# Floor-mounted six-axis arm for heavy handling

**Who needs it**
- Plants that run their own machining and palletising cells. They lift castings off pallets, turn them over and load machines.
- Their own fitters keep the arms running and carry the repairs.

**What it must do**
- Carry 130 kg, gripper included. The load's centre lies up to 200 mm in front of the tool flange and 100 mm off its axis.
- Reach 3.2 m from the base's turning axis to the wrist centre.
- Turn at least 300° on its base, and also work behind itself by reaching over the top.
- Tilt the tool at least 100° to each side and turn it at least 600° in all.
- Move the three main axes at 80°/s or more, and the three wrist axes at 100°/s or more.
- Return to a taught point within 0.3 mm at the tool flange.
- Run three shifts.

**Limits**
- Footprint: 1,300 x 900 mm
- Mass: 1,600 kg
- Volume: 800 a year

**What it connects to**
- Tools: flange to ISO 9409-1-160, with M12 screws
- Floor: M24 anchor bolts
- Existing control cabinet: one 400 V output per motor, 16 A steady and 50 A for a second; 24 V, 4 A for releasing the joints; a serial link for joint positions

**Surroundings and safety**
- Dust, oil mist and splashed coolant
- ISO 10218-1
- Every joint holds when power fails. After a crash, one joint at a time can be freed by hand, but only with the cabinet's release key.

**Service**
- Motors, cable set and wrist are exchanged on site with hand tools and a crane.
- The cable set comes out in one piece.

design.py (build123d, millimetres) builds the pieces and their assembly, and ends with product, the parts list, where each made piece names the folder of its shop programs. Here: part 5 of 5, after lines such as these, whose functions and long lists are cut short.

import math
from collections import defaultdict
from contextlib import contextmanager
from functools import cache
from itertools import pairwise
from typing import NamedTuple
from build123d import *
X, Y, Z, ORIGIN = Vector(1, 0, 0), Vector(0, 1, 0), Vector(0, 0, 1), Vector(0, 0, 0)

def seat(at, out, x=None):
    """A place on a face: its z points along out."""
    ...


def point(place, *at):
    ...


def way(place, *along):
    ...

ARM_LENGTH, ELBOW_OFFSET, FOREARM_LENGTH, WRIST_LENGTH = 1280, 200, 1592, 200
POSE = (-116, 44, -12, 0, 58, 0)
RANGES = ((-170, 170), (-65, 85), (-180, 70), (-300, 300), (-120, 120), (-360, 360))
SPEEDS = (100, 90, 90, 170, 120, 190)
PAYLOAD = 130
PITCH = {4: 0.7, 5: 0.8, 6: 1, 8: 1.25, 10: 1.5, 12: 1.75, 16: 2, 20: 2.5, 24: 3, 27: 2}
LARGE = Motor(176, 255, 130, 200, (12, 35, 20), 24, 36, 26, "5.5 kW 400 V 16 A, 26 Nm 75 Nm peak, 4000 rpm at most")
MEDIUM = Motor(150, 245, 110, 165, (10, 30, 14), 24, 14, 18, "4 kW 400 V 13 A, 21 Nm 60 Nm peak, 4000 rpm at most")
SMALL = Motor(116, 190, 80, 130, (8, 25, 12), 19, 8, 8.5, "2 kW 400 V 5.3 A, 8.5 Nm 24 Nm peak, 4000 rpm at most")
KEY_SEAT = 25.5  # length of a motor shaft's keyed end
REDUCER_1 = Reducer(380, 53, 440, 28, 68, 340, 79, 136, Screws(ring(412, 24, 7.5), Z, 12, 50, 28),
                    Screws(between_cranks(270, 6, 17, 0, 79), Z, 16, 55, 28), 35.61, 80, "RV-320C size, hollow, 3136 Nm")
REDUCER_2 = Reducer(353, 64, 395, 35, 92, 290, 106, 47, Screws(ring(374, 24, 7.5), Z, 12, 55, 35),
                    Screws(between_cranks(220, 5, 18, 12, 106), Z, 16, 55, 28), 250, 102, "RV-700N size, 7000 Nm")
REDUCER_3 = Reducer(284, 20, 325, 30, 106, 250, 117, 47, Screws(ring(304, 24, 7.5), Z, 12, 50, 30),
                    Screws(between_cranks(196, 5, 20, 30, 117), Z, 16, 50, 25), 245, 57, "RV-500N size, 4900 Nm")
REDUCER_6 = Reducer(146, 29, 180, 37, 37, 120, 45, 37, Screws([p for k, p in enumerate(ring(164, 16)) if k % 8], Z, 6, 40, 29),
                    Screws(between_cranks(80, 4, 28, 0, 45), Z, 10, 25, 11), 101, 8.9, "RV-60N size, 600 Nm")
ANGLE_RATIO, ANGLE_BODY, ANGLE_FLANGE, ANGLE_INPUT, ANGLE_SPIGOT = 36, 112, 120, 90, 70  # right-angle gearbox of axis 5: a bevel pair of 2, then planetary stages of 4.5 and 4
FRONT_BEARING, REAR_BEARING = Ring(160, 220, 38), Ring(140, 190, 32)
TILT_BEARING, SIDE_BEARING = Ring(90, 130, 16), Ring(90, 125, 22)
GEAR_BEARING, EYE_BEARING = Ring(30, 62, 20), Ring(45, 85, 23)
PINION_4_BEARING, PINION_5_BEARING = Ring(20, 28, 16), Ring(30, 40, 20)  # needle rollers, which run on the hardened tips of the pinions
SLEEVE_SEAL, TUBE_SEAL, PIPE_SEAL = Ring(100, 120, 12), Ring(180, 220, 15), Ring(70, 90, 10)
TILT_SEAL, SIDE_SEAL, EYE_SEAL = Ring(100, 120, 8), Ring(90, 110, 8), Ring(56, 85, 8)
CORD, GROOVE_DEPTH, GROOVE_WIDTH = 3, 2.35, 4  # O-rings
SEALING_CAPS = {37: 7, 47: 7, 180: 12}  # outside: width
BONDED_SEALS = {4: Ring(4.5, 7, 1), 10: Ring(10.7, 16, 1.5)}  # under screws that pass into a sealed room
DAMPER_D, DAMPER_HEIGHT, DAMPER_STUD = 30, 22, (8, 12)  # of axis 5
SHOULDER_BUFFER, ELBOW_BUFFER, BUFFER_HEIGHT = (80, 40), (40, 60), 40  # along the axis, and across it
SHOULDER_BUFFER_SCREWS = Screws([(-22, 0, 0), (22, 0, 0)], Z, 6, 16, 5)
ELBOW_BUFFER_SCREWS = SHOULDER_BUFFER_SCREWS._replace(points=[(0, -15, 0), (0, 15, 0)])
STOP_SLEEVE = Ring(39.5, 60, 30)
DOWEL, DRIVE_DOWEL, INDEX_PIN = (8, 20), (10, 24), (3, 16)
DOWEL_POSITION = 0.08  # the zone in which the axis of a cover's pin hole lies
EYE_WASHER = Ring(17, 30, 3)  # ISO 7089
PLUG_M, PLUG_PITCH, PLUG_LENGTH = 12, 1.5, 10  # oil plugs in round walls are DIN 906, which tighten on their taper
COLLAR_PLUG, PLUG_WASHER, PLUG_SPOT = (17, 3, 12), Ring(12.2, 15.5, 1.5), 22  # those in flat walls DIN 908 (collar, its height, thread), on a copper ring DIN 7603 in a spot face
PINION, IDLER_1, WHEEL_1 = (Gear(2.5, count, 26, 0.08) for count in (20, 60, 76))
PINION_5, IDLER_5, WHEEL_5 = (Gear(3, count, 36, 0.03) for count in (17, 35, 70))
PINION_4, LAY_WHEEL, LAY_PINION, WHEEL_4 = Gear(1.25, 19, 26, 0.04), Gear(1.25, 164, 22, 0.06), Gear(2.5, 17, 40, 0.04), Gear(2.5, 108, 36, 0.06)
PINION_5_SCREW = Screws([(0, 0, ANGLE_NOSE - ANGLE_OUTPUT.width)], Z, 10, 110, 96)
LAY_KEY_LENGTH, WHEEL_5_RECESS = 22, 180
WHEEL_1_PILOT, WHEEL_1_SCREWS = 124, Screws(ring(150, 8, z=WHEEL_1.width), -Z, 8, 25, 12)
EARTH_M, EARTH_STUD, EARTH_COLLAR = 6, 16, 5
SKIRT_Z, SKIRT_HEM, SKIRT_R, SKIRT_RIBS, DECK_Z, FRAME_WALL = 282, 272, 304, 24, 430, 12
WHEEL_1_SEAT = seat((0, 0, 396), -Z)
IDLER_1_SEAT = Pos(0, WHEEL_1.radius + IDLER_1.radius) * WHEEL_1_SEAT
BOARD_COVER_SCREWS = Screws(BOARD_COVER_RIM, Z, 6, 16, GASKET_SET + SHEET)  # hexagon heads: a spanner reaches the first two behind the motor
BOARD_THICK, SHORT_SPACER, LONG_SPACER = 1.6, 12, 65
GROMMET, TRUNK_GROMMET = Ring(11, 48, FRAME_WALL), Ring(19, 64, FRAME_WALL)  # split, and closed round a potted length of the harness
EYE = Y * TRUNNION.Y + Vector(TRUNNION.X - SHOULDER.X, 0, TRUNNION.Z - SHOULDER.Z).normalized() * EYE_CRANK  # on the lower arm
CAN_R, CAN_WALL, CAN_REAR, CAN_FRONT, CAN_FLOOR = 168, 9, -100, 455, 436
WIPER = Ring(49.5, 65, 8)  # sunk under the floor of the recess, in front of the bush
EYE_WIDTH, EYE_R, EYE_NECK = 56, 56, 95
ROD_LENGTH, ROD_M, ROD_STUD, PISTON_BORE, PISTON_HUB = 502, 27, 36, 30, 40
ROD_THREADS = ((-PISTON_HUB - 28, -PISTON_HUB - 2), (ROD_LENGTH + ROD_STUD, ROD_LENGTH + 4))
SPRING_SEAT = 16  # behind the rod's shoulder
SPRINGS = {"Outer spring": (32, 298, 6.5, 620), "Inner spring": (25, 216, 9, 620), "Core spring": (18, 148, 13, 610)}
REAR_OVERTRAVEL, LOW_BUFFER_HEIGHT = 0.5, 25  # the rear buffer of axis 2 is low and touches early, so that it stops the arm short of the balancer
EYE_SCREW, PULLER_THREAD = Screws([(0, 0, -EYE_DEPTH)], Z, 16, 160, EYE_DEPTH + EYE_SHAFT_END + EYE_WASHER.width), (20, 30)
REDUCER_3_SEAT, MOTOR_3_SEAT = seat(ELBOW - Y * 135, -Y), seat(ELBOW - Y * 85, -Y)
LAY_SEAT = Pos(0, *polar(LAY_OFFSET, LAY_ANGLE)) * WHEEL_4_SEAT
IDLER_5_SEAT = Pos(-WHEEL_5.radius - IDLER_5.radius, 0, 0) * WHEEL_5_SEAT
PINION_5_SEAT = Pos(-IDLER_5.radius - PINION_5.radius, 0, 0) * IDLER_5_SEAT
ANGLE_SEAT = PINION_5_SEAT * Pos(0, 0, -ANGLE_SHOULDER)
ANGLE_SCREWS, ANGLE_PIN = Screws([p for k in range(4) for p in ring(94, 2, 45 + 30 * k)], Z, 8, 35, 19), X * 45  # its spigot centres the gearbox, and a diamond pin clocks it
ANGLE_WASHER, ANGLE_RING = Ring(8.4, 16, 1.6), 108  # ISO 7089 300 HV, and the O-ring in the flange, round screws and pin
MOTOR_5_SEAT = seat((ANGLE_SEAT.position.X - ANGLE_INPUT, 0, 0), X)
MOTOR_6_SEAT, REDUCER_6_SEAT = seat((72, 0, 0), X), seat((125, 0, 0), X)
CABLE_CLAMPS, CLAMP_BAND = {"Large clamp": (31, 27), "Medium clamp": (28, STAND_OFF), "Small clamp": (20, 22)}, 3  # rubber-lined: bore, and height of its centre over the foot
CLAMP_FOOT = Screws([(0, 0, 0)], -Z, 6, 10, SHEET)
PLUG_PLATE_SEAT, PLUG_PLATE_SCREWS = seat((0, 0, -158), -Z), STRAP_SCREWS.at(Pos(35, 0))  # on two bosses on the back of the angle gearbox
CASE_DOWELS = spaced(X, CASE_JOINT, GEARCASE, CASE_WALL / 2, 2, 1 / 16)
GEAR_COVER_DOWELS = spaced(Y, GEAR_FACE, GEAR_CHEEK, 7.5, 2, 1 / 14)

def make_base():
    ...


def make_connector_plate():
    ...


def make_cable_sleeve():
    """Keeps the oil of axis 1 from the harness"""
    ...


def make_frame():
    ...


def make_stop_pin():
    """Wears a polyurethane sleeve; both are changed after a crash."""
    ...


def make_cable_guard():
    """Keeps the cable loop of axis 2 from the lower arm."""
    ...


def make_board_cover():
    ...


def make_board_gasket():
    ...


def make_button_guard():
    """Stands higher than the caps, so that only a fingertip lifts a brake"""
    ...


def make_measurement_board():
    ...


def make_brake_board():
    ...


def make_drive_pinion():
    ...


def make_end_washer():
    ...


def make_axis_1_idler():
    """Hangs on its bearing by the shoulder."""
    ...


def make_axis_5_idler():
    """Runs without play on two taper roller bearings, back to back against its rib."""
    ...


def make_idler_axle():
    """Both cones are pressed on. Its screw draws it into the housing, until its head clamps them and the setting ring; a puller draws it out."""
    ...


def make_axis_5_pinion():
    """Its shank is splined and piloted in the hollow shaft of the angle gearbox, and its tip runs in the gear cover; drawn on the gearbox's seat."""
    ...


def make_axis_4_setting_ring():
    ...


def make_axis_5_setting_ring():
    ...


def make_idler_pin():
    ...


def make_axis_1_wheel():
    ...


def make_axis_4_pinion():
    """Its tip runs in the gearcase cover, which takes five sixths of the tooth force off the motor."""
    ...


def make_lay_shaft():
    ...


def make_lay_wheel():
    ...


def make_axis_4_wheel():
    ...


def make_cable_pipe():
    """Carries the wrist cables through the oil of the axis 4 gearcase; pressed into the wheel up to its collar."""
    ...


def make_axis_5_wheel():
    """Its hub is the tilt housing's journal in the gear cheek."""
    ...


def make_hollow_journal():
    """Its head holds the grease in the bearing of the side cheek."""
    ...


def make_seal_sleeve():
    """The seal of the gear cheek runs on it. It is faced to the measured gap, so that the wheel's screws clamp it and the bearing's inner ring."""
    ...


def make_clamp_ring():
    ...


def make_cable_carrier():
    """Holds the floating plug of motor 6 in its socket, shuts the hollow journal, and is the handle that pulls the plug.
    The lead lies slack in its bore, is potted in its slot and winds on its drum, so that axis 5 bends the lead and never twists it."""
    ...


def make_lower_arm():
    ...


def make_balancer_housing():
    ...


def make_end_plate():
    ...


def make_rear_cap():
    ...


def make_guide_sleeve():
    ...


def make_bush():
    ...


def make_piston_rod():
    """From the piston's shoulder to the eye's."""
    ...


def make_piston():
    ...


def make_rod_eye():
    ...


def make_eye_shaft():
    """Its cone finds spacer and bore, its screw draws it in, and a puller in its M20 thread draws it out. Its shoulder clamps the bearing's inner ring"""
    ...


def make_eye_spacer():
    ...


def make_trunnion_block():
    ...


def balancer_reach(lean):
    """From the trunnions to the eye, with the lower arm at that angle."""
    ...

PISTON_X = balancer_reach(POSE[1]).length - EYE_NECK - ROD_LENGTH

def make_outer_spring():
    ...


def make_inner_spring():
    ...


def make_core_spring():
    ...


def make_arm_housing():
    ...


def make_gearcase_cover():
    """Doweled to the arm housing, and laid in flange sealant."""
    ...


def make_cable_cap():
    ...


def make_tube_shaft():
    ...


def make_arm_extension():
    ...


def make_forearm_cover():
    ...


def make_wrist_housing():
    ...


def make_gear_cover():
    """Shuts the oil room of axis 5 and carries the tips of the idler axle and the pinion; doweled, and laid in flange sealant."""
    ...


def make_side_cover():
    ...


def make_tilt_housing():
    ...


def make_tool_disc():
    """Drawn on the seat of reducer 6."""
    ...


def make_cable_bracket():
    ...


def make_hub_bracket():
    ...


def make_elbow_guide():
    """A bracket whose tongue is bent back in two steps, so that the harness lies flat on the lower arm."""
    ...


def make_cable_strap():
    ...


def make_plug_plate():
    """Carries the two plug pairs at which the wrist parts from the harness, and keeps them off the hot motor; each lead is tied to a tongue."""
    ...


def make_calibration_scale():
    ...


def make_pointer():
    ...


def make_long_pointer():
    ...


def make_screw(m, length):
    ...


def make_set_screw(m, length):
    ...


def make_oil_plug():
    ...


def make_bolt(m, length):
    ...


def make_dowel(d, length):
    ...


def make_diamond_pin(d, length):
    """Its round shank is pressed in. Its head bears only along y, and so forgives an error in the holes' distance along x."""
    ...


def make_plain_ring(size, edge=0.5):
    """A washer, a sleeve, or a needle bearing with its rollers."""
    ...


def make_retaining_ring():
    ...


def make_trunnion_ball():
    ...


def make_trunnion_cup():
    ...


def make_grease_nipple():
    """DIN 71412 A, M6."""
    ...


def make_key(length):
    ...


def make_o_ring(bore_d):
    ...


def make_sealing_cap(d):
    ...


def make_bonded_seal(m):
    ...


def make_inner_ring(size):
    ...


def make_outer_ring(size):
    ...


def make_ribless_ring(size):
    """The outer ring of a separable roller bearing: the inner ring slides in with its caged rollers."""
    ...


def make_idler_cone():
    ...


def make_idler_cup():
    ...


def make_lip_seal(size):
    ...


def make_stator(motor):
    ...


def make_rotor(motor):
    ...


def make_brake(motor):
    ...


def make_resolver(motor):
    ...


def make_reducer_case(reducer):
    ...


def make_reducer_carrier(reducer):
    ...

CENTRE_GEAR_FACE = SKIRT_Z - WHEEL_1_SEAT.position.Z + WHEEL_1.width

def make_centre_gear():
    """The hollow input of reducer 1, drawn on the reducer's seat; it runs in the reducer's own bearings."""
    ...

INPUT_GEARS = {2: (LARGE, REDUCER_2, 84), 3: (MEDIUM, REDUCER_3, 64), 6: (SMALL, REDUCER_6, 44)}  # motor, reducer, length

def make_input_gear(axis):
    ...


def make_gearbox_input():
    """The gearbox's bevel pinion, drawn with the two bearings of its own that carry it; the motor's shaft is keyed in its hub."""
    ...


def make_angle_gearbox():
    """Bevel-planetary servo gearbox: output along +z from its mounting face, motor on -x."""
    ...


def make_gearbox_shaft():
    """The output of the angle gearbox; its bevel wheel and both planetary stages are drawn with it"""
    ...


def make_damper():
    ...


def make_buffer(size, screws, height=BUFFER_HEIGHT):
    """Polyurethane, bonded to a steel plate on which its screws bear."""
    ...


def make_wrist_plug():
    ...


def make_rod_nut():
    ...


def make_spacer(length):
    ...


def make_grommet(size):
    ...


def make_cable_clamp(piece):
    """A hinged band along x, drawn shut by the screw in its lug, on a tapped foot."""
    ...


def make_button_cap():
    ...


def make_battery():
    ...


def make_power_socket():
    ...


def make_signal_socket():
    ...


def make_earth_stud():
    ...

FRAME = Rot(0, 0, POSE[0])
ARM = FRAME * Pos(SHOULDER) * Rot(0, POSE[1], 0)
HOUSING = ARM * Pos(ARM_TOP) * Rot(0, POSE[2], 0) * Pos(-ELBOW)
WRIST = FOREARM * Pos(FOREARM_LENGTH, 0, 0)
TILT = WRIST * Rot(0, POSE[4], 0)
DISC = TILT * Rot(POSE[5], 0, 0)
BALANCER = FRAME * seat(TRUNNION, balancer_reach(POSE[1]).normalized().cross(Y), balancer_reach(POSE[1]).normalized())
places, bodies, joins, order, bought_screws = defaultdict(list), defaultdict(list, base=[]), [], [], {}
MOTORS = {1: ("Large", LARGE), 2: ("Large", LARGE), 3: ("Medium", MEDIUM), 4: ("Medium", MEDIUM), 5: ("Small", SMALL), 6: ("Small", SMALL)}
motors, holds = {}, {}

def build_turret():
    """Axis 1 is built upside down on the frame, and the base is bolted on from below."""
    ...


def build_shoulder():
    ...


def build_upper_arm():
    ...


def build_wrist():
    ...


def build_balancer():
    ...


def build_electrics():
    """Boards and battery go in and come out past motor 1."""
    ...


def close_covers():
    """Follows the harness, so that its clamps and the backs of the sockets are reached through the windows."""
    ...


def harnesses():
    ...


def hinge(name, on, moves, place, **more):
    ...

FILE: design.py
def joints():
    links = ["base", "frame", "lower arm", "arm housing", "forearm", "tilt housing", "tool disc"]
    axes = [seat((0, 0, SKIRT_Z), Z), ARM * seat(ORIGIN, Y), HOUSING * seat(REDUCER_3_SEAT.position, Y), HOUSING * seat(ORIGIN, X), WRIST * seat(ORIGIN, Y), TILT * REDUCER_6_SEAT]
    reaches = [balancer_reach(lean) for lean in range(RANGES[1][0], RANGES[1][1] + 1)]
    now = balancer_reach(POSE[1])
    rock, stroke = [now.get_signed_angle(r, Y) for r in reaches], [r.length - now.length for r in reaches]
    return [*(hinge(f"axis {k + 1}", links[k], links[k + 1], axes[k], range=[limit - POSE[k] for limit in RANGES[k]]) for k in range(6)),
            *(hinge(f"rotor {axis}", on, f"rotor {axis}", motors[axis][3]) for axis, on in
              ((1, "frame"), (2, "frame"), (3, "arm housing"), (4, "arm housing"), (5, "forearm"), (6, "tilt housing"))),
            hinge("wheel 1", "frame", "wheel 1", FRAME * WHEEL_1_SEAT), hinge("idler 1", "frame", "idler 1", FRAME * IDLER_1_SEAT),
            hinge("lay shaft", "arm housing", "lay shaft", HOUSING * LAY_SEAT),
            hinge("idler 5", "forearm", "idler 5", WRIST * IDLER_5_SEAT), hinge("pinion 5", "forearm", "pinion 5", WRIST * PINION_5_SEAT),
            hinge("balancer", "frame", "balancer", BALANCER * seat(ORIGIN, Y), range=[math.floor(min(rock)), math.ceil(max(rock))]),
            {"name": "piston", "type": "slide", "on": "balancer", "moves": "piston", "at": point(BALANCER, CAN_FRONT, 0, 0), "axis": way(BALANCER, X),
             "range": [math.floor(min(stroke)), math.ceil(max(stroke))]}]


def couples():
    def unit(follows, drive, ratio, *between):
        return {"follows": follows, "drive": drive, "ratio": ratio, "between": between, "unit": True}

    def spur(follows, drive, driven, driver, *between, sign=-1):
        return {"follows": follows, "drive": drive, "ratio": sign * driver.teeth / driven.teeth, "between": between}

    return [unit("wheel 1", "axis 1", REDUCER_1.ratio, "Reducer 1 centre gear-1", "Reducer 1 carrier-1"),
            spur("idler 1", "wheel 1", IDLER_1, WHEEL_1, "Axis 1 idler-1", "Axis 1 wheel-1"),
            spur("rotor 1", "idler 1", PINION, IDLER_1, motors[1][2], "Axis 1 idler-1"),
            unit("rotor 2", "axis 2", -REDUCER_2.ratio, motors[2][2], "Reducer 2 carrier-1"),
            unit("rotor 3", "axis 3", REDUCER_3.ratio, motors[3][2], "Reducer 3 case-1"),
            spur("lay shaft", "axis 4", LAY_PINION, WHEEL_4, "Lay shaft-1", "Axis 4 wheel-1", sign=1),
            spur("rotor 4", "lay shaft", PINION_4, LAY_WHEEL, motors[4][2], "Lay wheel-1"),
            spur("idler 5", "axis 5", IDLER_5, WHEEL_5, "Axis 5 idler-1", "Axis 5 wheel-1", sign=1),
            spur("pinion 5", "idler 5", PINION_5, IDLER_5, "Axis 5 pinion-1", "Axis 5 idler-1"),
            unit("rotor 5", "pinion 5", ANGLE_RATIO, motors[5][2], "Angle gearbox shaft-1"),
            unit("rotor 6", "axis 6", REDUCER_6.ratio, motors[6][2], "Reducer 6 carrier-1")]


# Rated and peak torque at each joint: the motor's times the ratio and the efficiency (0.85, spur gears alone 0.96), or the reducer's limit if that is lower.
TORQUES = ((2990, 7840), (5520, 15930), (4370, 12250), (1100, 3160), (1070, 2210), (600, 1500))
# Axis 2 shares weight and payload with the balancer, which gives up to 8200 Nm and leaves it 4800 Nm at most.


def posed(seconds, *angles):
    return {"move": {f"axis {k + 1}": angle - POSE[k] for k, angle in enumerate(angles)}, "seconds": seconds}


SHOW = [posed(0.8, -116, 52, -6, 0, 44, 0), posed(1.0, -100, 10, -10, 0, 90, 90), posed(1.8, 60, 0, -20, 180, -30, 180),
        posed(0.9, 60, 30, -40, 180, -10, 270), posed(1.8, -100, 10, -10, 0, 80, 30), posed(0.8, *POSE)]

# ================================================================ parts list
ORANGE, BLACK = "#b87400 paint", "#26282b paint"
IRON, ALLOY, GEAR_STEEL, SHAFT_STEEL = "ductile iron", "aluminium A356", "case-hardening steel 16MnCr5", "alloy steel 42CrMo4"
MADE = {(IRON, ORANGE): ["Base", "Frame", "Lower arm", "Arm housing", "Tube shaft", "Arm extension", "Balancer housing", "Guide sleeve"],
        (IRON, BLACK): ["Tilt housing"],
        (IRON, "blackened steel"): ["Piston"],
        (ALLOY, ORANGE): ["Gearcase cover", "Cable cap", "Forearm cover", "Wrist housing", "Gear cover", "Side cover", "Rear cap"],
        (GEAR_STEEL, "steel"): ["Drive pinion", "Axis 5 idler", "Axis 4 pinion", "Lay shaft", "Axis 5 pinion"],
        (SHAFT_STEEL, "steel"): ["Axis 1 idler", "Axis 1 wheel", "Lay wheel", "Axis 4 wheel", "Axis 5 wheel"],
        (SHAFT_STEEL, "blackened steel"): ["Idler pin", "Idler axle", "End washer", "Hollow journal", "Seal sleeve", "Clamp ring", "Eye shaft", "Eye spacer"],
        (SHAFT_STEEL, "nickel"): ["Tool disc"],
        (SHAFT_STEEL, "chrome"): ["Piston rod"],
        ("aluminium 6061-T6", "aluminium"): ["Cable sleeve", "Cable pipe", "Cable carrier"],
        (SHAFT_STEEL, ORANGE): ["Stop pin"],
        ("steel C45", ORANGE): ["Rod eye", "Trunnion block"],
        ("steel C45", "steel"): ["Axis 4 setting ring", "Axis 5 setting ring"],
        ("phosphor bronze", "bronze"): ["Bush"],
        ("spring steel", "blackened steel"): list(SPRINGS),
        ("mild steel S235", ORANGE): ["End plate", "Cable guard", "Connector plate", "Board cover", "Button guard"],
        ("rubber NBR", "black rubber"): ["Board gasket"],
        ("steel DC01", ORANGE): ["Cable bracket", "Hub bracket", "Elbow guide", "Cable strap", "Plug plate"],
        ("stainless steel 304", "stainless steel"): ["Calibration scale", "Pointer", "Long pointer"],
        ("FR4", "green plastic"): ["Measurement board", "Brake board"]}


def thread(m, start, finish, male=False, pitch=0):
    return {"male": male, "d": m, "pitch": pitch or PITCH[m], "from": Vector(start), "to": Vector(finish)}


def tapped(depth, *sets):
    return [thread(s.m, p, Vector(p) - s.out * depth) for s in sets for p in s.points]


def shaft_thread(shoulder):
    return [thread(8, Z * (shoulder + KEY_SEAT), Z * (shoulder + 2))]


def tolerances():
    """The pin holes of the two gear covers are held as close as their diamond pins ask."""
    def held(points, inward):
        return {"features": [{"at": p + inward * DOWEL[1] / 4, "d": DOWEL[0], "position": DOWEL_POSITION} for p in points]}

    return {"Arm housing": held(CASE_DOWELS, X), "Gearcase cover": held(CASE_DOWELS, -X),
            "Wrist housing": held(GEAR_COVER_DOWELS, Y), "Gear cover": held(GEAR_COVER_DOWELS, -Y)}

def parts_list():
    def bought(name, kg, finish="steel", **more):
        return {"bought": name, "grams": round(1000 * kg, 1), "finish": finish, **more}

    pieces = {name: {"folder": name.lower().replace(" ", "_"), "material": material, "finish": finish} for (material, finish), names in MADE.items() for name in names}
    pieces["Piston rod"]["threads"] = [thread(ROD_M, Z * a, Z * b, True) for a, b in ROD_THREADS]
    pieces["Rod eye"]["threads"] = [thread(ROD_M, X * -EYE_NECK, X * (ROD_STUD + 4 - EYE_NECK))]
    for size, unit in sorted(set(MOTORS.values())):
        name = f"AC servo motor {unit.side} square {unit.rating}, with 24 V brake, resolver (4 V 4 kHz 30 mA) and thermistor"
        pieces[f"{size} motor stator"] = bought(name, 0.64 * unit.kg - 0.18, BLACK)
        pieces[f"{size} motor rotor"] = bought(name, 0.24 * unit.kg, threads=shaft_thread(unit.shoulder))
        pieces[f"{size} motor brake"] = bought(name, 0.12 * unit.kg, "blackened steel")
        pieces[f"{size} motor resolver"] = bought(name, 0.18, "copper")
    for axis, unit, finish in ((1, REDUCER_1, ORANGE), (2, REDUCER_2, ORANGE), (3, REDUCER_3, ORANGE), (6, REDUCER_6, BLACK)):
        name, screws = f"cycloidal reducer {unit.rating}, ratio {unit.ratio}, with main bearings and seal", unit.carrier_screws
        pieces[f"Reducer {axis} case"] = bought(name, 0.3 * unit.kg, finish)
        pieces[f"Reducer {axis} carrier"] = bought(name, 0.66 * unit.kg, finish, threads=tapped(2 * screws.m, screws))
        if axis == 1:
            pieces["Reducer 1 centre gear"] = bought(name, 0.04 * unit.kg, threads=tapped(16, WHEEL_1_SCREWS.at(Pos(0, 0, CENTRE_GEAR_FACE - WHEEL_1.width))))
        else:
            pieces[f"Reducer {axis} input gear"] = bought(name, INPUT_GEARS[axis][2] * unit.hollow**2 / 230000)
    name = f"right-angle bevel-planetary servo gearbox, three stages, ratio {ANGLE_RATIO}, 280 Nm 560 Nm peak, 2 arcmin, splined hollow shaft"
    sets = ANGLE_SCREWS, SMALL.screws.at(ANGLE_SEAT.inverse() * MOTOR_5_SEAT), PLUG_PLATE_SCREWS.at(PLUG_PLATE_SEAT)
    pieces["Angle gearbox"] = bought(name, 6, "aluminium", threads=tapped(18, *sets))
    pieces["Angle gearbox shaft"] = bought(name, 2, threads=tapped(20, PINION_5_SCREW))
    pieces["Angle gearbox pinion"] = bought(name, 0.25)
    for piece, name, kg in (("Front bearing", "taper roller bearing 32932 160x220x38", 4.2), ("Rear bearing", "taper roller bearing 32928 140x190x32", 2.5),
                            ("Tilt bearing", "crossed roller bearing CRBH 9016 90x130x16, one-piece rings, without play once fitted", 0.72),
                            ("Side bearing", "cylindrical roller bearing N2918 M C3 90x125x22, separable", 0.82),
                            ("Idler bearing", "taper roller bearing 32006 30x55x17", 0.17), ("Gear bearing", "cylindrical roller bearing NUP2206 C3 30x62x20", 0.27),
                            ("Eye bearing", "spherical roller bearing 22209 45x85x23", 0.58),
                            ("Trunnion bearing", "spherical plain bearing GE50-UK-2RS 50x75x35, PTFE-lined and sealed", 0.56)):
        pieces |= {f"{piece} inner ring": bought(name, 0.6 * kg), f"{piece} outer ring": bought(name, 0.4 * kg)}
    for piece, size in (("Sleeve seal", SLEEVE_SEAL), ("Tube seal", TUBE_SEAL), ("Pipe seal", PIPE_SEAL), ("Tilt seal", TILT_SEAL), ("Side seal", SIDE_SEAL), ("Eye seal", EYE_SEAL)):
        pieces[piece] = bought("radial shaft seal DIN 3760 {}x{}x{}".format(*size), size.outside * size.width / 16000, "black rubber", material="rubber NBR")
    pieces |= {piece: {"bought": f"ORING {piece.split()[1]}x{CORD}", "material": "rubber NBR"} for piece in places if piece.startswith("O-ring")}
    for d, width in SEALING_CAPS.items():
        pieces[f"Sealing cap {d}"] = bought(f"sealing cap VK {d}x{width}", d**2 / 100000, "black rubber", material="rubber NBR")
    for m, size in BONDED_SEALS.items():
        pieces[f"Bonded seal M{m}"] = bought("bonded sealing washer {}x{}x{}".format(*size), size.outside**2 * size.width / 320000, "zinc steel")
    for piece, size, kg in (("Pinion 4 bearing", PINION_4_BEARING, 0.027), ("Pinion 5 bearing", PINION_5_BEARING, 0.065)):
        pieces[piece] = bought("needle roller bearing NK {0}/{2} {0}x{1}x{2}".format(*size), kg)
    for piece, size, height, kg in (("Shoulder buffer", SHOULDER_BUFFER, BUFFER_HEIGHT, 0.23), ("Low shoulder buffer", SHOULDER_BUFFER, LOW_BUFFER_HEIGHT, 0.19),
                                    ("Elbow buffer", ELBOW_BUFFER, BUFFER_HEIGHT, 0.17)):
        pieces[piece] = bought("polyurethane block buffer {} x {} x {}, 92 Shore A, on a steel plate".format(*size, height), kg, ORANGE)
    for piece, size in (("Grommet", GROMMET), ("Trunk grommet", TRUNK_GROMMET)):
        pieces[piece] = bought("split sealing grommet IP67 for a {} bundle in a {} hole".format(*size), size.outside**2 / 60000, "black rubber", material="rubber NBR")
    for piece, (d, _) in CABLE_CLAMPS.items():
        pieces[piece] = bought(f"rubber-lined cable clamp for {d} mm, with M6 foot", d / 700, "zinc steel", threads=[thread(CLAMP_FOOT.m, ORIGIN, Z * 9)])
    for piece, length in (("Short spacer", SHORT_SPACER), ("Long spacer", LONG_SPACER)):
        pieces[piece] = bought(f"hexagon spacer M4 x {length}, male-female", length / 3000, "brass", threads=[thread(4, ORIGIN, Z * -8, True), thread(4, Z * length, Z * (length - 9))])
    return pieces | bought_screws | {
        "Stop pin screw": {"bought": "ISO4026 M8x16"},
        "Dowel": {"bought": "ISO2338 {}x{}".format(*DOWEL)},
        "Diamond pin": bought("hardened locating pin with a diamond head {}x{}".format(*DOWEL), 0.006),
        "Index pin": {"bought": "ISO2338 {}x{}".format(*INDEX_PIN)},
        "Drive dowel": bought("hardened locating pin with a diamond head {}x{}".format(*DRIVE_DOWEL), 0.012),
        "Key": bought(f"parallel key DIN 6885 A 10x8x{LAY_KEY_LENGTH}", 0.013),
        "Cover bolt": {"bought": f"ISO4017 M{BOARD_COVER_SCREWS.m}x{BOARD_COVER_SCREWS.length}"},
        "Eye washer": {"bought": f"ISO7089 M{EYE_SCREW.m}"},
        "Gearbox washer": {"bought": f"ISO7089 M{ANGLE_SCREWS.m}"},
        "Jack plug": {"bought": f"ISO4026 M{PLUG_M}x{PLUG_LENGTH}"},
        "Grease screw": {"bought": "ISO4026 M6x8"},
        "Grease nipple": bought("grease nipple DIN 71412 A M6", 0.003, "zinc steel", threads=[thread(6, ORIGIN, Z * -5.5, True)]),
        "Rod wiper": bought("metal-cased rod wiper 50x65x8", 0.02, "black rubber", material="rubber NBR"),
        "Retaining ring": bought("snap ring without lugs for a 40 bore, 1.7 thick", 0.006, "blackened steel", material="spring steel", flexible=True),
        "Rod nut": bought("lock nut ISO 10513 M27x2", 0.22, "zinc steel", threads=[thread(ROD_M, ORIGIN, Z * 24)]),
        "Oil plug": bought("screw plug with collar DIN 908 M12x1.5", 0.013, ORANGE, threads=[thread(PLUG_M, ORIGIN, Z * -COLLAR_PLUG[2], True, PLUG_PITCH)]),
        "Plug washer": bought("copper sealing ring DIN 7603 A 12x15.5x1.5", 0.001, "copper"),
        "Taper plug": bought("screw plug with taper thread DIN 906 M12x1.5", 0.007, ORANGE, threads=[thread(PLUG_M, ORIGIN, Z * -PLUG_LENGTH, True, PLUG_PITCH)]),
        "Damper": bought("polyurethane buffer 30 x 22 with M8 stud", 0.03, ORANGE, threads=[thread(DAMPER_STUD[0], ORIGIN, Z * -DAMPER_STUD[1], True)]),
        "Stop sleeve": bought("polyurethane buffer sleeve 40 x 60 x 30, 92 Shore A", 0.06, ORANGE, material="TPU"),
        "Wrist plug": bought("M23 push-in hybrid plug with a collar for floating mounting, 15 pins 630 V, IP67", 0.07, "nickel"),
        "Button cap": bought("sealing cap for a push button, 12 hole", 0.001, "black rubber", material="silicone"),
        "Battery": bought("lithium battery pack 7.2 V 2.6 Ah with lugs, lead and protection", 0.06, "blue plastic"),
        "Power socket": bought("heavy-duty panel socket, 40 pins 16 A 500 V", 0.35, "aluminium"),
        "Signal socket": bought("M23 panel socket, 6 pins", 0.06, "nickel"),
        "Earth stud": bought("earth stud M6 with nuts", 0.015, "brass", threads=[thread(EARTH_M, ORIGIN, Z * -EARTH_STUD, True)])}


if __name__ == "__main__":
    for stage in (build_turret, build_shoulder, build_upper_arm, build_wrist, build_balancer, build_electrics, close_covers):
        stage()

    def copies(name, piece):
        return [place * piece for place in places[name]]

    assembly = Compound(children=[
        *copies("Frame", make_frame()),  # Frame
        *copies("Idler pin", make_idler_pin()),  # Idler pin
        *copies("Axis 1 idler", make_axis_1_idler()),  # Axis 1 idler
        *copies("Stop pin", make_stop_pin()),  # Stop pin
        *copies("Axis 1 wheel", make_axis_1_wheel()),  # Axis 1 wheel
        *copies("Base", make_base()),  # Base
        *copies("Calibration scale", make_calibration_scale()),  # Calibration scale
        *copies("Cable strap", make_cable_strap()),  # Cable strap
        *copies("Cable sleeve", make_cable_sleeve()),  # Cable sleeve
        *copies("Cable bracket", make_cable_bracket()),  # Cable bracket
        *copies("Connector plate", make_connector_plate()),  # Connector plate
        *copies("Lower arm", make_lower_arm()),  # Lower arm
        *copies("Hub bracket", make_hub_bracket()),  # Hub bracket
        *copies("Arm housing", make_arm_housing()),  # Arm housing
        *copies("Tube shaft", make_tube_shaft()),  # Tube shaft
        *copies("Axis 4 wheel", make_axis_4_wheel()),  # Axis 4 wheel
        *copies("Cable pipe", make_cable_pipe()),  # Cable pipe
        *copies("Lay shaft", make_lay_shaft()),  # Lay shaft
        *copies("Lay wheel", make_lay_wheel()),  # Lay wheel
        *copies("Gearcase cover", make_gearcase_cover()),  # Gearcase cover
        *copies("Axis 4 pinion", make_axis_4_pinion()),  # Axis 4 pinion
        *copies("Arm extension", make_arm_extension()),  # Arm extension
        *copies("Wrist housing", make_wrist_housing()),  # Wrist housing
        *copies("Drive pinion", make_drive_pinion()),  # Drive pinion
        *copies("End washer", make_end_washer()),  # End washer
        *copies("Axis 5 pinion", make_axis_5_pinion()),  # Axis 5 pinion
        *copies("Idler axle", make_idler_axle()),  # Idler axle
        *copies("Axis 4 setting ring", make_axis_4_setting_ring()),  # Axis 4 setting ring
        *copies("Axis 5 setting ring", make_axis_5_setting_ring()),  # Axis 5 setting ring
        *copies("Elbow guide", make_elbow_guide()),  # Elbow guide
        *copies("Axis 5 idler", make_axis_5_idler()),  # Axis 5 idler
        *copies("Tilt housing", make_tilt_housing()),  # Tilt housing
        *copies("Tool disc", make_tool_disc()),  # Tool disc
        *copies("Axis 5 wheel", make_axis_5_wheel()),  # Axis 5 wheel
        *copies("Hollow journal", make_hollow_journal()),  # Hollow journal
        *copies("Seal sleeve", make_seal_sleeve()),  # Seal sleeve
        *copies("Clamp ring", make_clamp_ring()),  # Clamp ring
        *copies("Gear cover", make_gear_cover()),  # Gear cover
        *copies("Balancer housing", make_balancer_housing()),  # Balancer housing
        *copies("Guide sleeve", make_guide_sleeve()),  # Guide sleeve
        *copies("Bush", make_bush()),  # Bush
        *copies("Outer spring", make_outer_spring()),  # Outer spring
        *copies("Inner spring", make_inner_spring()),  # Inner spring
        *copies("Core spring", make_core_spring()),  # Core spring
        *copies("Piston rod", make_piston_rod()),  # Piston rod
        *copies("Piston", make_piston()),  # Piston
        *copies("Rod eye", make_rod_eye()),  # Rod eye
        *copies("Eye spacer", make_eye_spacer()),  # Eye spacer
        *copies("End plate", make_end_plate()),  # End plate
        *copies("Rear cap", make_rear_cap()),  # Rear cap
        *copies("Trunnion block", make_trunnion_block()),  # Trunnion block
        *copies("Eye shaft", make_eye_shaft()),  # Eye shaft
        *copies("Measurement board", make_measurement_board()),  # Measurement board
        *copies("Brake board", make_brake_board()),  # Brake board
        *copies("Cable guard", make_cable_guard()),  # Cable guard
        *copies("Board cover", make_board_cover()),  # Board cover
        *copies("Cable cap", make_cable_cap()),  # Cable cap
        *copies("Forearm cover", make_forearm_cover()),  # Forearm cover
        *copies("Side cover", make_side_cover()),  # Side cover
        *copies("Board gasket", make_board_gasket()),  # Board gasket
        *copies("Button guard", make_button_guard()),  # Button guard
        *copies("Cable carrier", make_cable_carrier()),  # Cable carrier
        *copies("Plug plate", make_plug_plate()),  # Plug plate
        *copies("Pointer", make_pointer()),  # Pointer
        *copies("Long pointer", make_long_pointer()),  # Long pointer
        *copies("Oil plug", make_oil_plug()),  # Oil plug
        *copies("Plug washer", make_plain_ring(PLUG_WASHER, 0)),  # Plug washer
        *copies("Taper plug", make_set_screw(PLUG_M, PLUG_LENGTH)),  # Taper plug
        *copies("Sleeve seal", make_lip_seal(SLEEVE_SEAL)),  # Sleeve seal
        *copies("Gear bearing outer ring", make_outer_ring(GEAR_BEARING)),  # Gear bearing outer ring
        *copies("Gear bearing inner ring", make_inner_ring(GEAR_BEARING)),  # Gear bearing inner ring
        *copies("Stop pin screw", make_set_screw(8, 16)),  # Stop pin screw
        *copies("Reducer 1 case", make_reducer_case(REDUCER_1)),  # Reducer 1 case
        *copies("Reducer 1 carrier", make_reducer_carrier(REDUCER_1)),  # Reducer 1 carrier
        *copies("Reducer 1 centre gear", make_centre_gear()),  # Reducer 1 centre gear
        *copies("Power socket", make_power_socket()),  # Power socket
        *copies("Signal socket", make_signal_socket()),  # Signal socket
        *copies("Earth stud", make_earth_stud()),  # Earth stud
        *copies("Reducer 2 case", make_reducer_case(REDUCER_2)),  # Reducer 2 case
        *copies("Reducer 2 carrier", make_reducer_carrier(REDUCER_2)),  # Reducer 2 carrier
        *copies("Damper", make_damper()),  # Damper
        *copies("Shoulder buffer", make_buffer(SHOULDER_BUFFER, SHOULDER_BUFFER_SCREWS)),  # Shoulder buffer
        *copies("Low shoulder buffer", make_buffer(SHOULDER_BUFFER, SHOULDER_BUFFER_SCREWS, LOW_BUFFER_HEIGHT)),  # Low shoulder buffer
        *copies("Elbow buffer", make_buffer(ELBOW_BUFFER, ELBOW_BUFFER_SCREWS)),  # Elbow buffer
        *copies("Stop sleeve", make_plain_ring(STOP_SLEEVE, 1)),  # Stop sleeve
        *copies("Front bearing outer ring", make_outer_ring(FRONT_BEARING)),  # Front bearing outer ring
        *copies("Front bearing inner ring", make_inner_ring(FRONT_BEARING)),  # Front bearing inner ring
        *copies("Tube seal", make_lip_seal(TUBE_SEAL)),  # Tube seal
        *copies("Rear bearing outer ring", make_outer_ring(REAR_BEARING)),  # Rear bearing outer ring
        *copies("Rear bearing inner ring", make_inner_ring(REAR_BEARING)),  # Rear bearing inner ring
        *copies("Key", make_key(LAY_KEY_LENGTH)),  # Key
        *copies("Retaining ring", make_retaining_ring()),  # Retaining ring
        *copies("Grease screw", make_set_screw(6, 8)),  # Grease screw
        *copies("Grease nipple", make_grease_nipple()),  # Grease nipple
        *copies("Rod wiper", make_lip_seal(WIPER)),  # Rod wiper
        *copies("Sealing cap 37", make_sealing_cap(37)),  # Sealing cap 37
        *copies("Sealing cap 47", make_sealing_cap(47)),  # Sealing cap 47
        *copies("Sealing cap 180", make_sealing_cap(180)),  # Sealing cap 180
        *copies("Bonded seal M4", make_bonded_seal(4)),  # Bonded seal M4
        *copies("Bonded seal M10", make_bonded_seal(10)),  # Bonded seal M10
        *copies("Dowel", make_dowel(*DOWEL)),  # Dowel
        *copies("Diamond pin", make_diamond_pin(*DOWEL)),  # Diamond pin
        *copies("Drive dowel", make_diamond_pin(*DRIVE_DOWEL)),  # Drive dowel
        *copies("Index pin", make_dowel(*INDEX_PIN)),  # Index pin
        *copies("Pinion 4 bearing", make_plain_ring(PINION_4_BEARING)),  # Pinion 4 bearing
        *copies("Pinion 5 bearing", make_plain_ring(PINION_5_BEARING)),  # Pinion 5 bearing
        *copies("Pipe seal", make_lip_seal(PIPE_SEAL)),  # Pipe seal
        *copies("Reducer 3 case", make_reducer_case(REDUCER_3)),  # Reducer 3 case
        *copies("Reducer 3 carrier", make_reducer_carrier(REDUCER_3)),  # Reducer 3 carrier
        *copies("Medium motor stator", make_stator(MEDIUM)),  # Medium motor stator
        *copies("Medium motor rotor", make_rotor(MEDIUM)),  # Medium motor rotor
        *copies("Medium motor brake", make_brake(MEDIUM)),  # Medium motor brake
        *copies("Medium motor resolver", make_resolver(MEDIUM)),  # Medium motor resolver
        *copies("Reducer 3 input gear", make_input_gear(3)),  # Reducer 3 input gear
        *copies("Tilt seal", make_lip_seal(TILT_SEAL)),  # Tilt seal
        *copies("Tilt bearing outer ring", make_outer_ring(TILT_BEARING)),  # Tilt bearing outer ring
        *copies("Tilt bearing inner ring", make_inner_ring(TILT_BEARING)),  # Tilt bearing inner ring
        *copies("Side seal", make_lip_seal(SIDE_SEAL)),  # Side seal
        *copies("Side bearing outer ring", make_ribless_ring(SIDE_BEARING)),  # Side bearing outer ring
        *copies("Side bearing inner ring", make_inner_ring(SIDE_BEARING)),  # Side bearing inner ring
        *copies("Idler bearing outer ring", make_idler_cup()),  # Idler bearing outer ring
        *copies("Idler bearing inner ring", make_idler_cone()),  # Idler bearing inner ring
        *copies("Gearbox washer", make_plain_ring(ANGLE_WASHER, 0)),  # Gearbox washer
        *copies("Angle gearbox", make_angle_gearbox()),  # Angle gearbox
        *copies("Angle gearbox shaft", make_gearbox_shaft()),  # Angle gearbox shaft
        *copies("Small motor stator", make_stator(SMALL)),  # Small motor stator
        *copies("Small motor rotor", make_rotor(SMALL)),  # Small motor rotor
        *copies("Small motor brake", make_brake(SMALL)),  # Small motor brake
        *copies("Small motor resolver", make_resolver(SMALL)),  # Small motor resolver
        *copies("Angle gearbox pinion", make_gearbox_input()),  # Angle gearbox pinion
        *copies("Reducer 6 case", make_reducer_case(REDUCER_6)),  # Reducer 6 case
        *copies("Reducer 6 carrier", make_reducer_carrier(REDUCER_6)),  # Reducer 6 carrier
        *copies("Reducer 6 input gear", make_input_gear(6)),  # Reducer 6 input gear
        *copies("Rod nut", make_rod_nut()),  # Rod nut
        *copies("Eye bearing outer ring", make_outer_ring(EYE_BEARING)),  # Eye bearing outer ring
        *copies("Eye bearing inner ring", make_inner_ring(EYE_BEARING)),  # Eye bearing inner ring
        *copies("Eye seal", make_lip_seal(EYE_SEAL)),  # Eye seal
        *copies("Eye washer", make_plain_ring(EYE_WASHER, 0)),  # Eye washer
        *copies("Trunnion bearing outer ring", make_trunnion_cup()),  # Trunnion bearing outer ring
        *copies("Trunnion bearing inner ring", make_trunnion_ball()),  # Trunnion bearing inner ring
        *copies("Jack plug", make_set_screw(PLUG_M, PLUG_LENGTH)),  # Jack plug
        *copies("Short spacer", make_spacer(SHORT_SPACER)),  # Short spacer
        *copies("Battery", make_battery()),  # Battery
        *copies("Long spacer", make_spacer(LONG_SPACER)),  # Long spacer
        *copies("Grommet", make_grommet(GROMMET)),  # Grommet
        *copies("Trunk grommet", make_grommet(TRUNK_GROMMET)),  # Trunk grommet
        *copies("Wrist plug", make_wrist_plug()),  # Wrist plug
        *copies("Large clamp", make_cable_clamp("Large clamp")),  # Large clamp
        *copies("Medium clamp", make_cable_clamp("Medium clamp")),  # Medium clamp
        *copies("Small clamp", make_cable_clamp("Small clamp")),  # Small clamp
        *copies("Cover bolt", make_bolt(BOARD_COVER_SCREWS.m, BOARD_COVER_SCREWS.length)),  # Cover bolt
        *copies("Large motor stator", make_stator(LARGE)),  # Large motor stator
        *copies("Large motor rotor", make_rotor(LARGE)),  # Large motor rotor
        *copies("Large motor brake", make_brake(LARGE)),  # Large motor brake
        *copies("Large motor resolver", make_resolver(LARGE)),  # Large motor resolver
        *copies("Reducer 2 input gear", make_input_gear(2)),  # Reducer 2 input gear
        *copies("Button cap", make_button_cap()),  # Button cap
        *copies("O-ring 43", make_o_ring(43)),  # O-ring 43
        *copies("O-ring 65", make_o_ring(65)),  # O-ring 65
        *copies("O-ring 75", make_o_ring(75)),  # O-ring 75
        *copies("O-ring 85", make_o_ring(85)),  # O-ring 85
        *copies("O-ring 89", make_o_ring(89)),  # O-ring 89
        *copies("O-ring 95", make_o_ring(95)),  # O-ring 95
        *copies("O-ring 105", make_o_ring(105)),  # O-ring 105
        *copies("O-ring 108", make_o_ring(108)),  # O-ring 108
        *copies("O-ring 125", make_o_ring(125)),  # O-ring 125
        *copies("O-ring 141", make_o_ring(141)),  # O-ring 141
        *copies("O-ring 160", make_o_ring(160)),  # O-ring 160
        *copies("O-ring 279", make_o_ring(279)),  # O-ring 279
        *copies("O-ring 348", make_o_ring(348)),  # O-ring 348
        *copies("O-ring 375", make_o_ring(375)),  # O-ring 375
        *copies("Screw M4x8", make_screw(4, 8)),  # Screw M4x8
        *copies("Screw M4x10", make_screw(4, 10)),  # Screw M4x10
        *copies("Screw M5x12", make_screw(5, 12)),  # Screw M5x12
        *copies("Screw M6x10", make_screw(6, 10)),  # Screw M6x10
        *copies("Screw M6x12", make_screw(6, 12)),  # Screw M6x12
        *copies("Screw M6x16", make_screw(6, 16)),  # Screw M6x16
        *copies("Screw M6x20", make_screw(6, 20)),  # Screw M6x20
        *copies("Screw M6x40", make_screw(6, 40)),  # Screw M6x40
        *copies("Screw M8x20", make_screw(8, 20)),  # Screw M8x20
        *copies("Screw M8x25", make_screw(8, 25)),  # Screw M8x25
        *copies("Screw M8x30", make_screw(8, 30)),  # Screw M8x30
        *copies("Screw M8x35", make_screw(8, 35)),  # Screw M8x35
        *copies("Screw M8x40", make_screw(8, 40)),  # Screw M8x40
        *copies("Screw M8x60", make_screw(8, 60)),  # Screw M8x60
        *copies("Screw M8x65", make_screw(8, 65)),  # Screw M8x65
        *copies("Screw M8x80", make_screw(8, 80)),  # Screw M8x80
        *copies("Screw M8x110", make_screw(8, 110)),  # Screw M8x110
        *copies("Screw M10x25", make_screw(10, 25)),  # Screw M10x25
        *copies("Screw M10x30", make_screw(10, 30)),  # Screw M10x30
        *copies("Screw M10x45", make_screw(10, 45)),  # Screw M10x45
        *copies("Screw M10x70", make_screw(10, 70)),  # Screw M10x70
        *copies("Screw M10x110", make_screw(10, 110)),  # Screw M10x110
        *copies("Screw M12x35", make_screw(12, 35)),  # Screw M12x35
        *copies("Screw M12x40", make_screw(12, 40)),  # Screw M12x40
        *copies("Screw M12x45", make_screw(12, 45)),  # Screw M12x45
        *copies("Screw M12x50", make_screw(12, 50)),  # Screw M12x50
        *copies("Screw M12x55", make_screw(12, 55)),  # Screw M12x55
        *copies("Screw M12x75", make_screw(12, 75)),  # Screw M12x75
        *copies("Screw M16x50", make_screw(16, 50)),  # Screw M16x50
        *copies("Screw M16x55", make_screw(16, 55)),  # Screw M16x55
        *copies("Screw M16x60", make_screw(16, 60)),  # Screw M16x60
        *copies("Screw M16x160", make_screw(16, 160)),  # Screw M16x160
    ])
    product = {
        "name": "Six-axis heavy industrial arm, 130 kg at 3.2 m",
        "yearly": 800,
        "pieces": parts_list(),
        "bodies": dict(bodies),
        "joins": joins,  # the lay wheel is shrunk on; thread locker, flange sealant and oil are left out
        "joints": joints(),  # the controller's ranges; stop pin and dampers stand up to 2 degrees beyond them
        "loops": [{"between": ["piston", "lower arm"], "at": point(ARM, EYE), "axis": way(ARM, Y)}],  # a spherical roller bearing
        "couples": couples(),
        "springs": [{"copy": f"{piece}-1", "from": ["balancer", point(BALANCER, CAN_FLOOR, 0, 0)], "to": ["piston", point(BALANCER, PISTON_X - SPRING_SEAT, 0, 0)]}
                    for piece in SPRINGS],
        "drives": [{"joint": f"axis {k + 1}", "by": motors[k + 1][:2], "rated": rated, "peak": peak, "speed": SPEEDS[k], "brake": True} for k, (rated, peak) in enumerate(TORQUES)],
        "tools": [{"on": "Tool disc-1", "at": point(DISC, WRIST_LENGTH, 0, 0), "payload_kg": PAYLOAD}],
        "tolerances": tolerances(),
        "harnesses": harnesses(),
        "order": order,
        "show": SHOW,
        "carries": [{"on": ["Tool disc-1"], "newtons": round(PAYLOAD * 9.81)}],
        "stands": False,
        "mounted": ["Base-1"],
        "spec": {"grams": 1400000, "mates": [["Tool disc-1", "PCD 160"]]},
    }
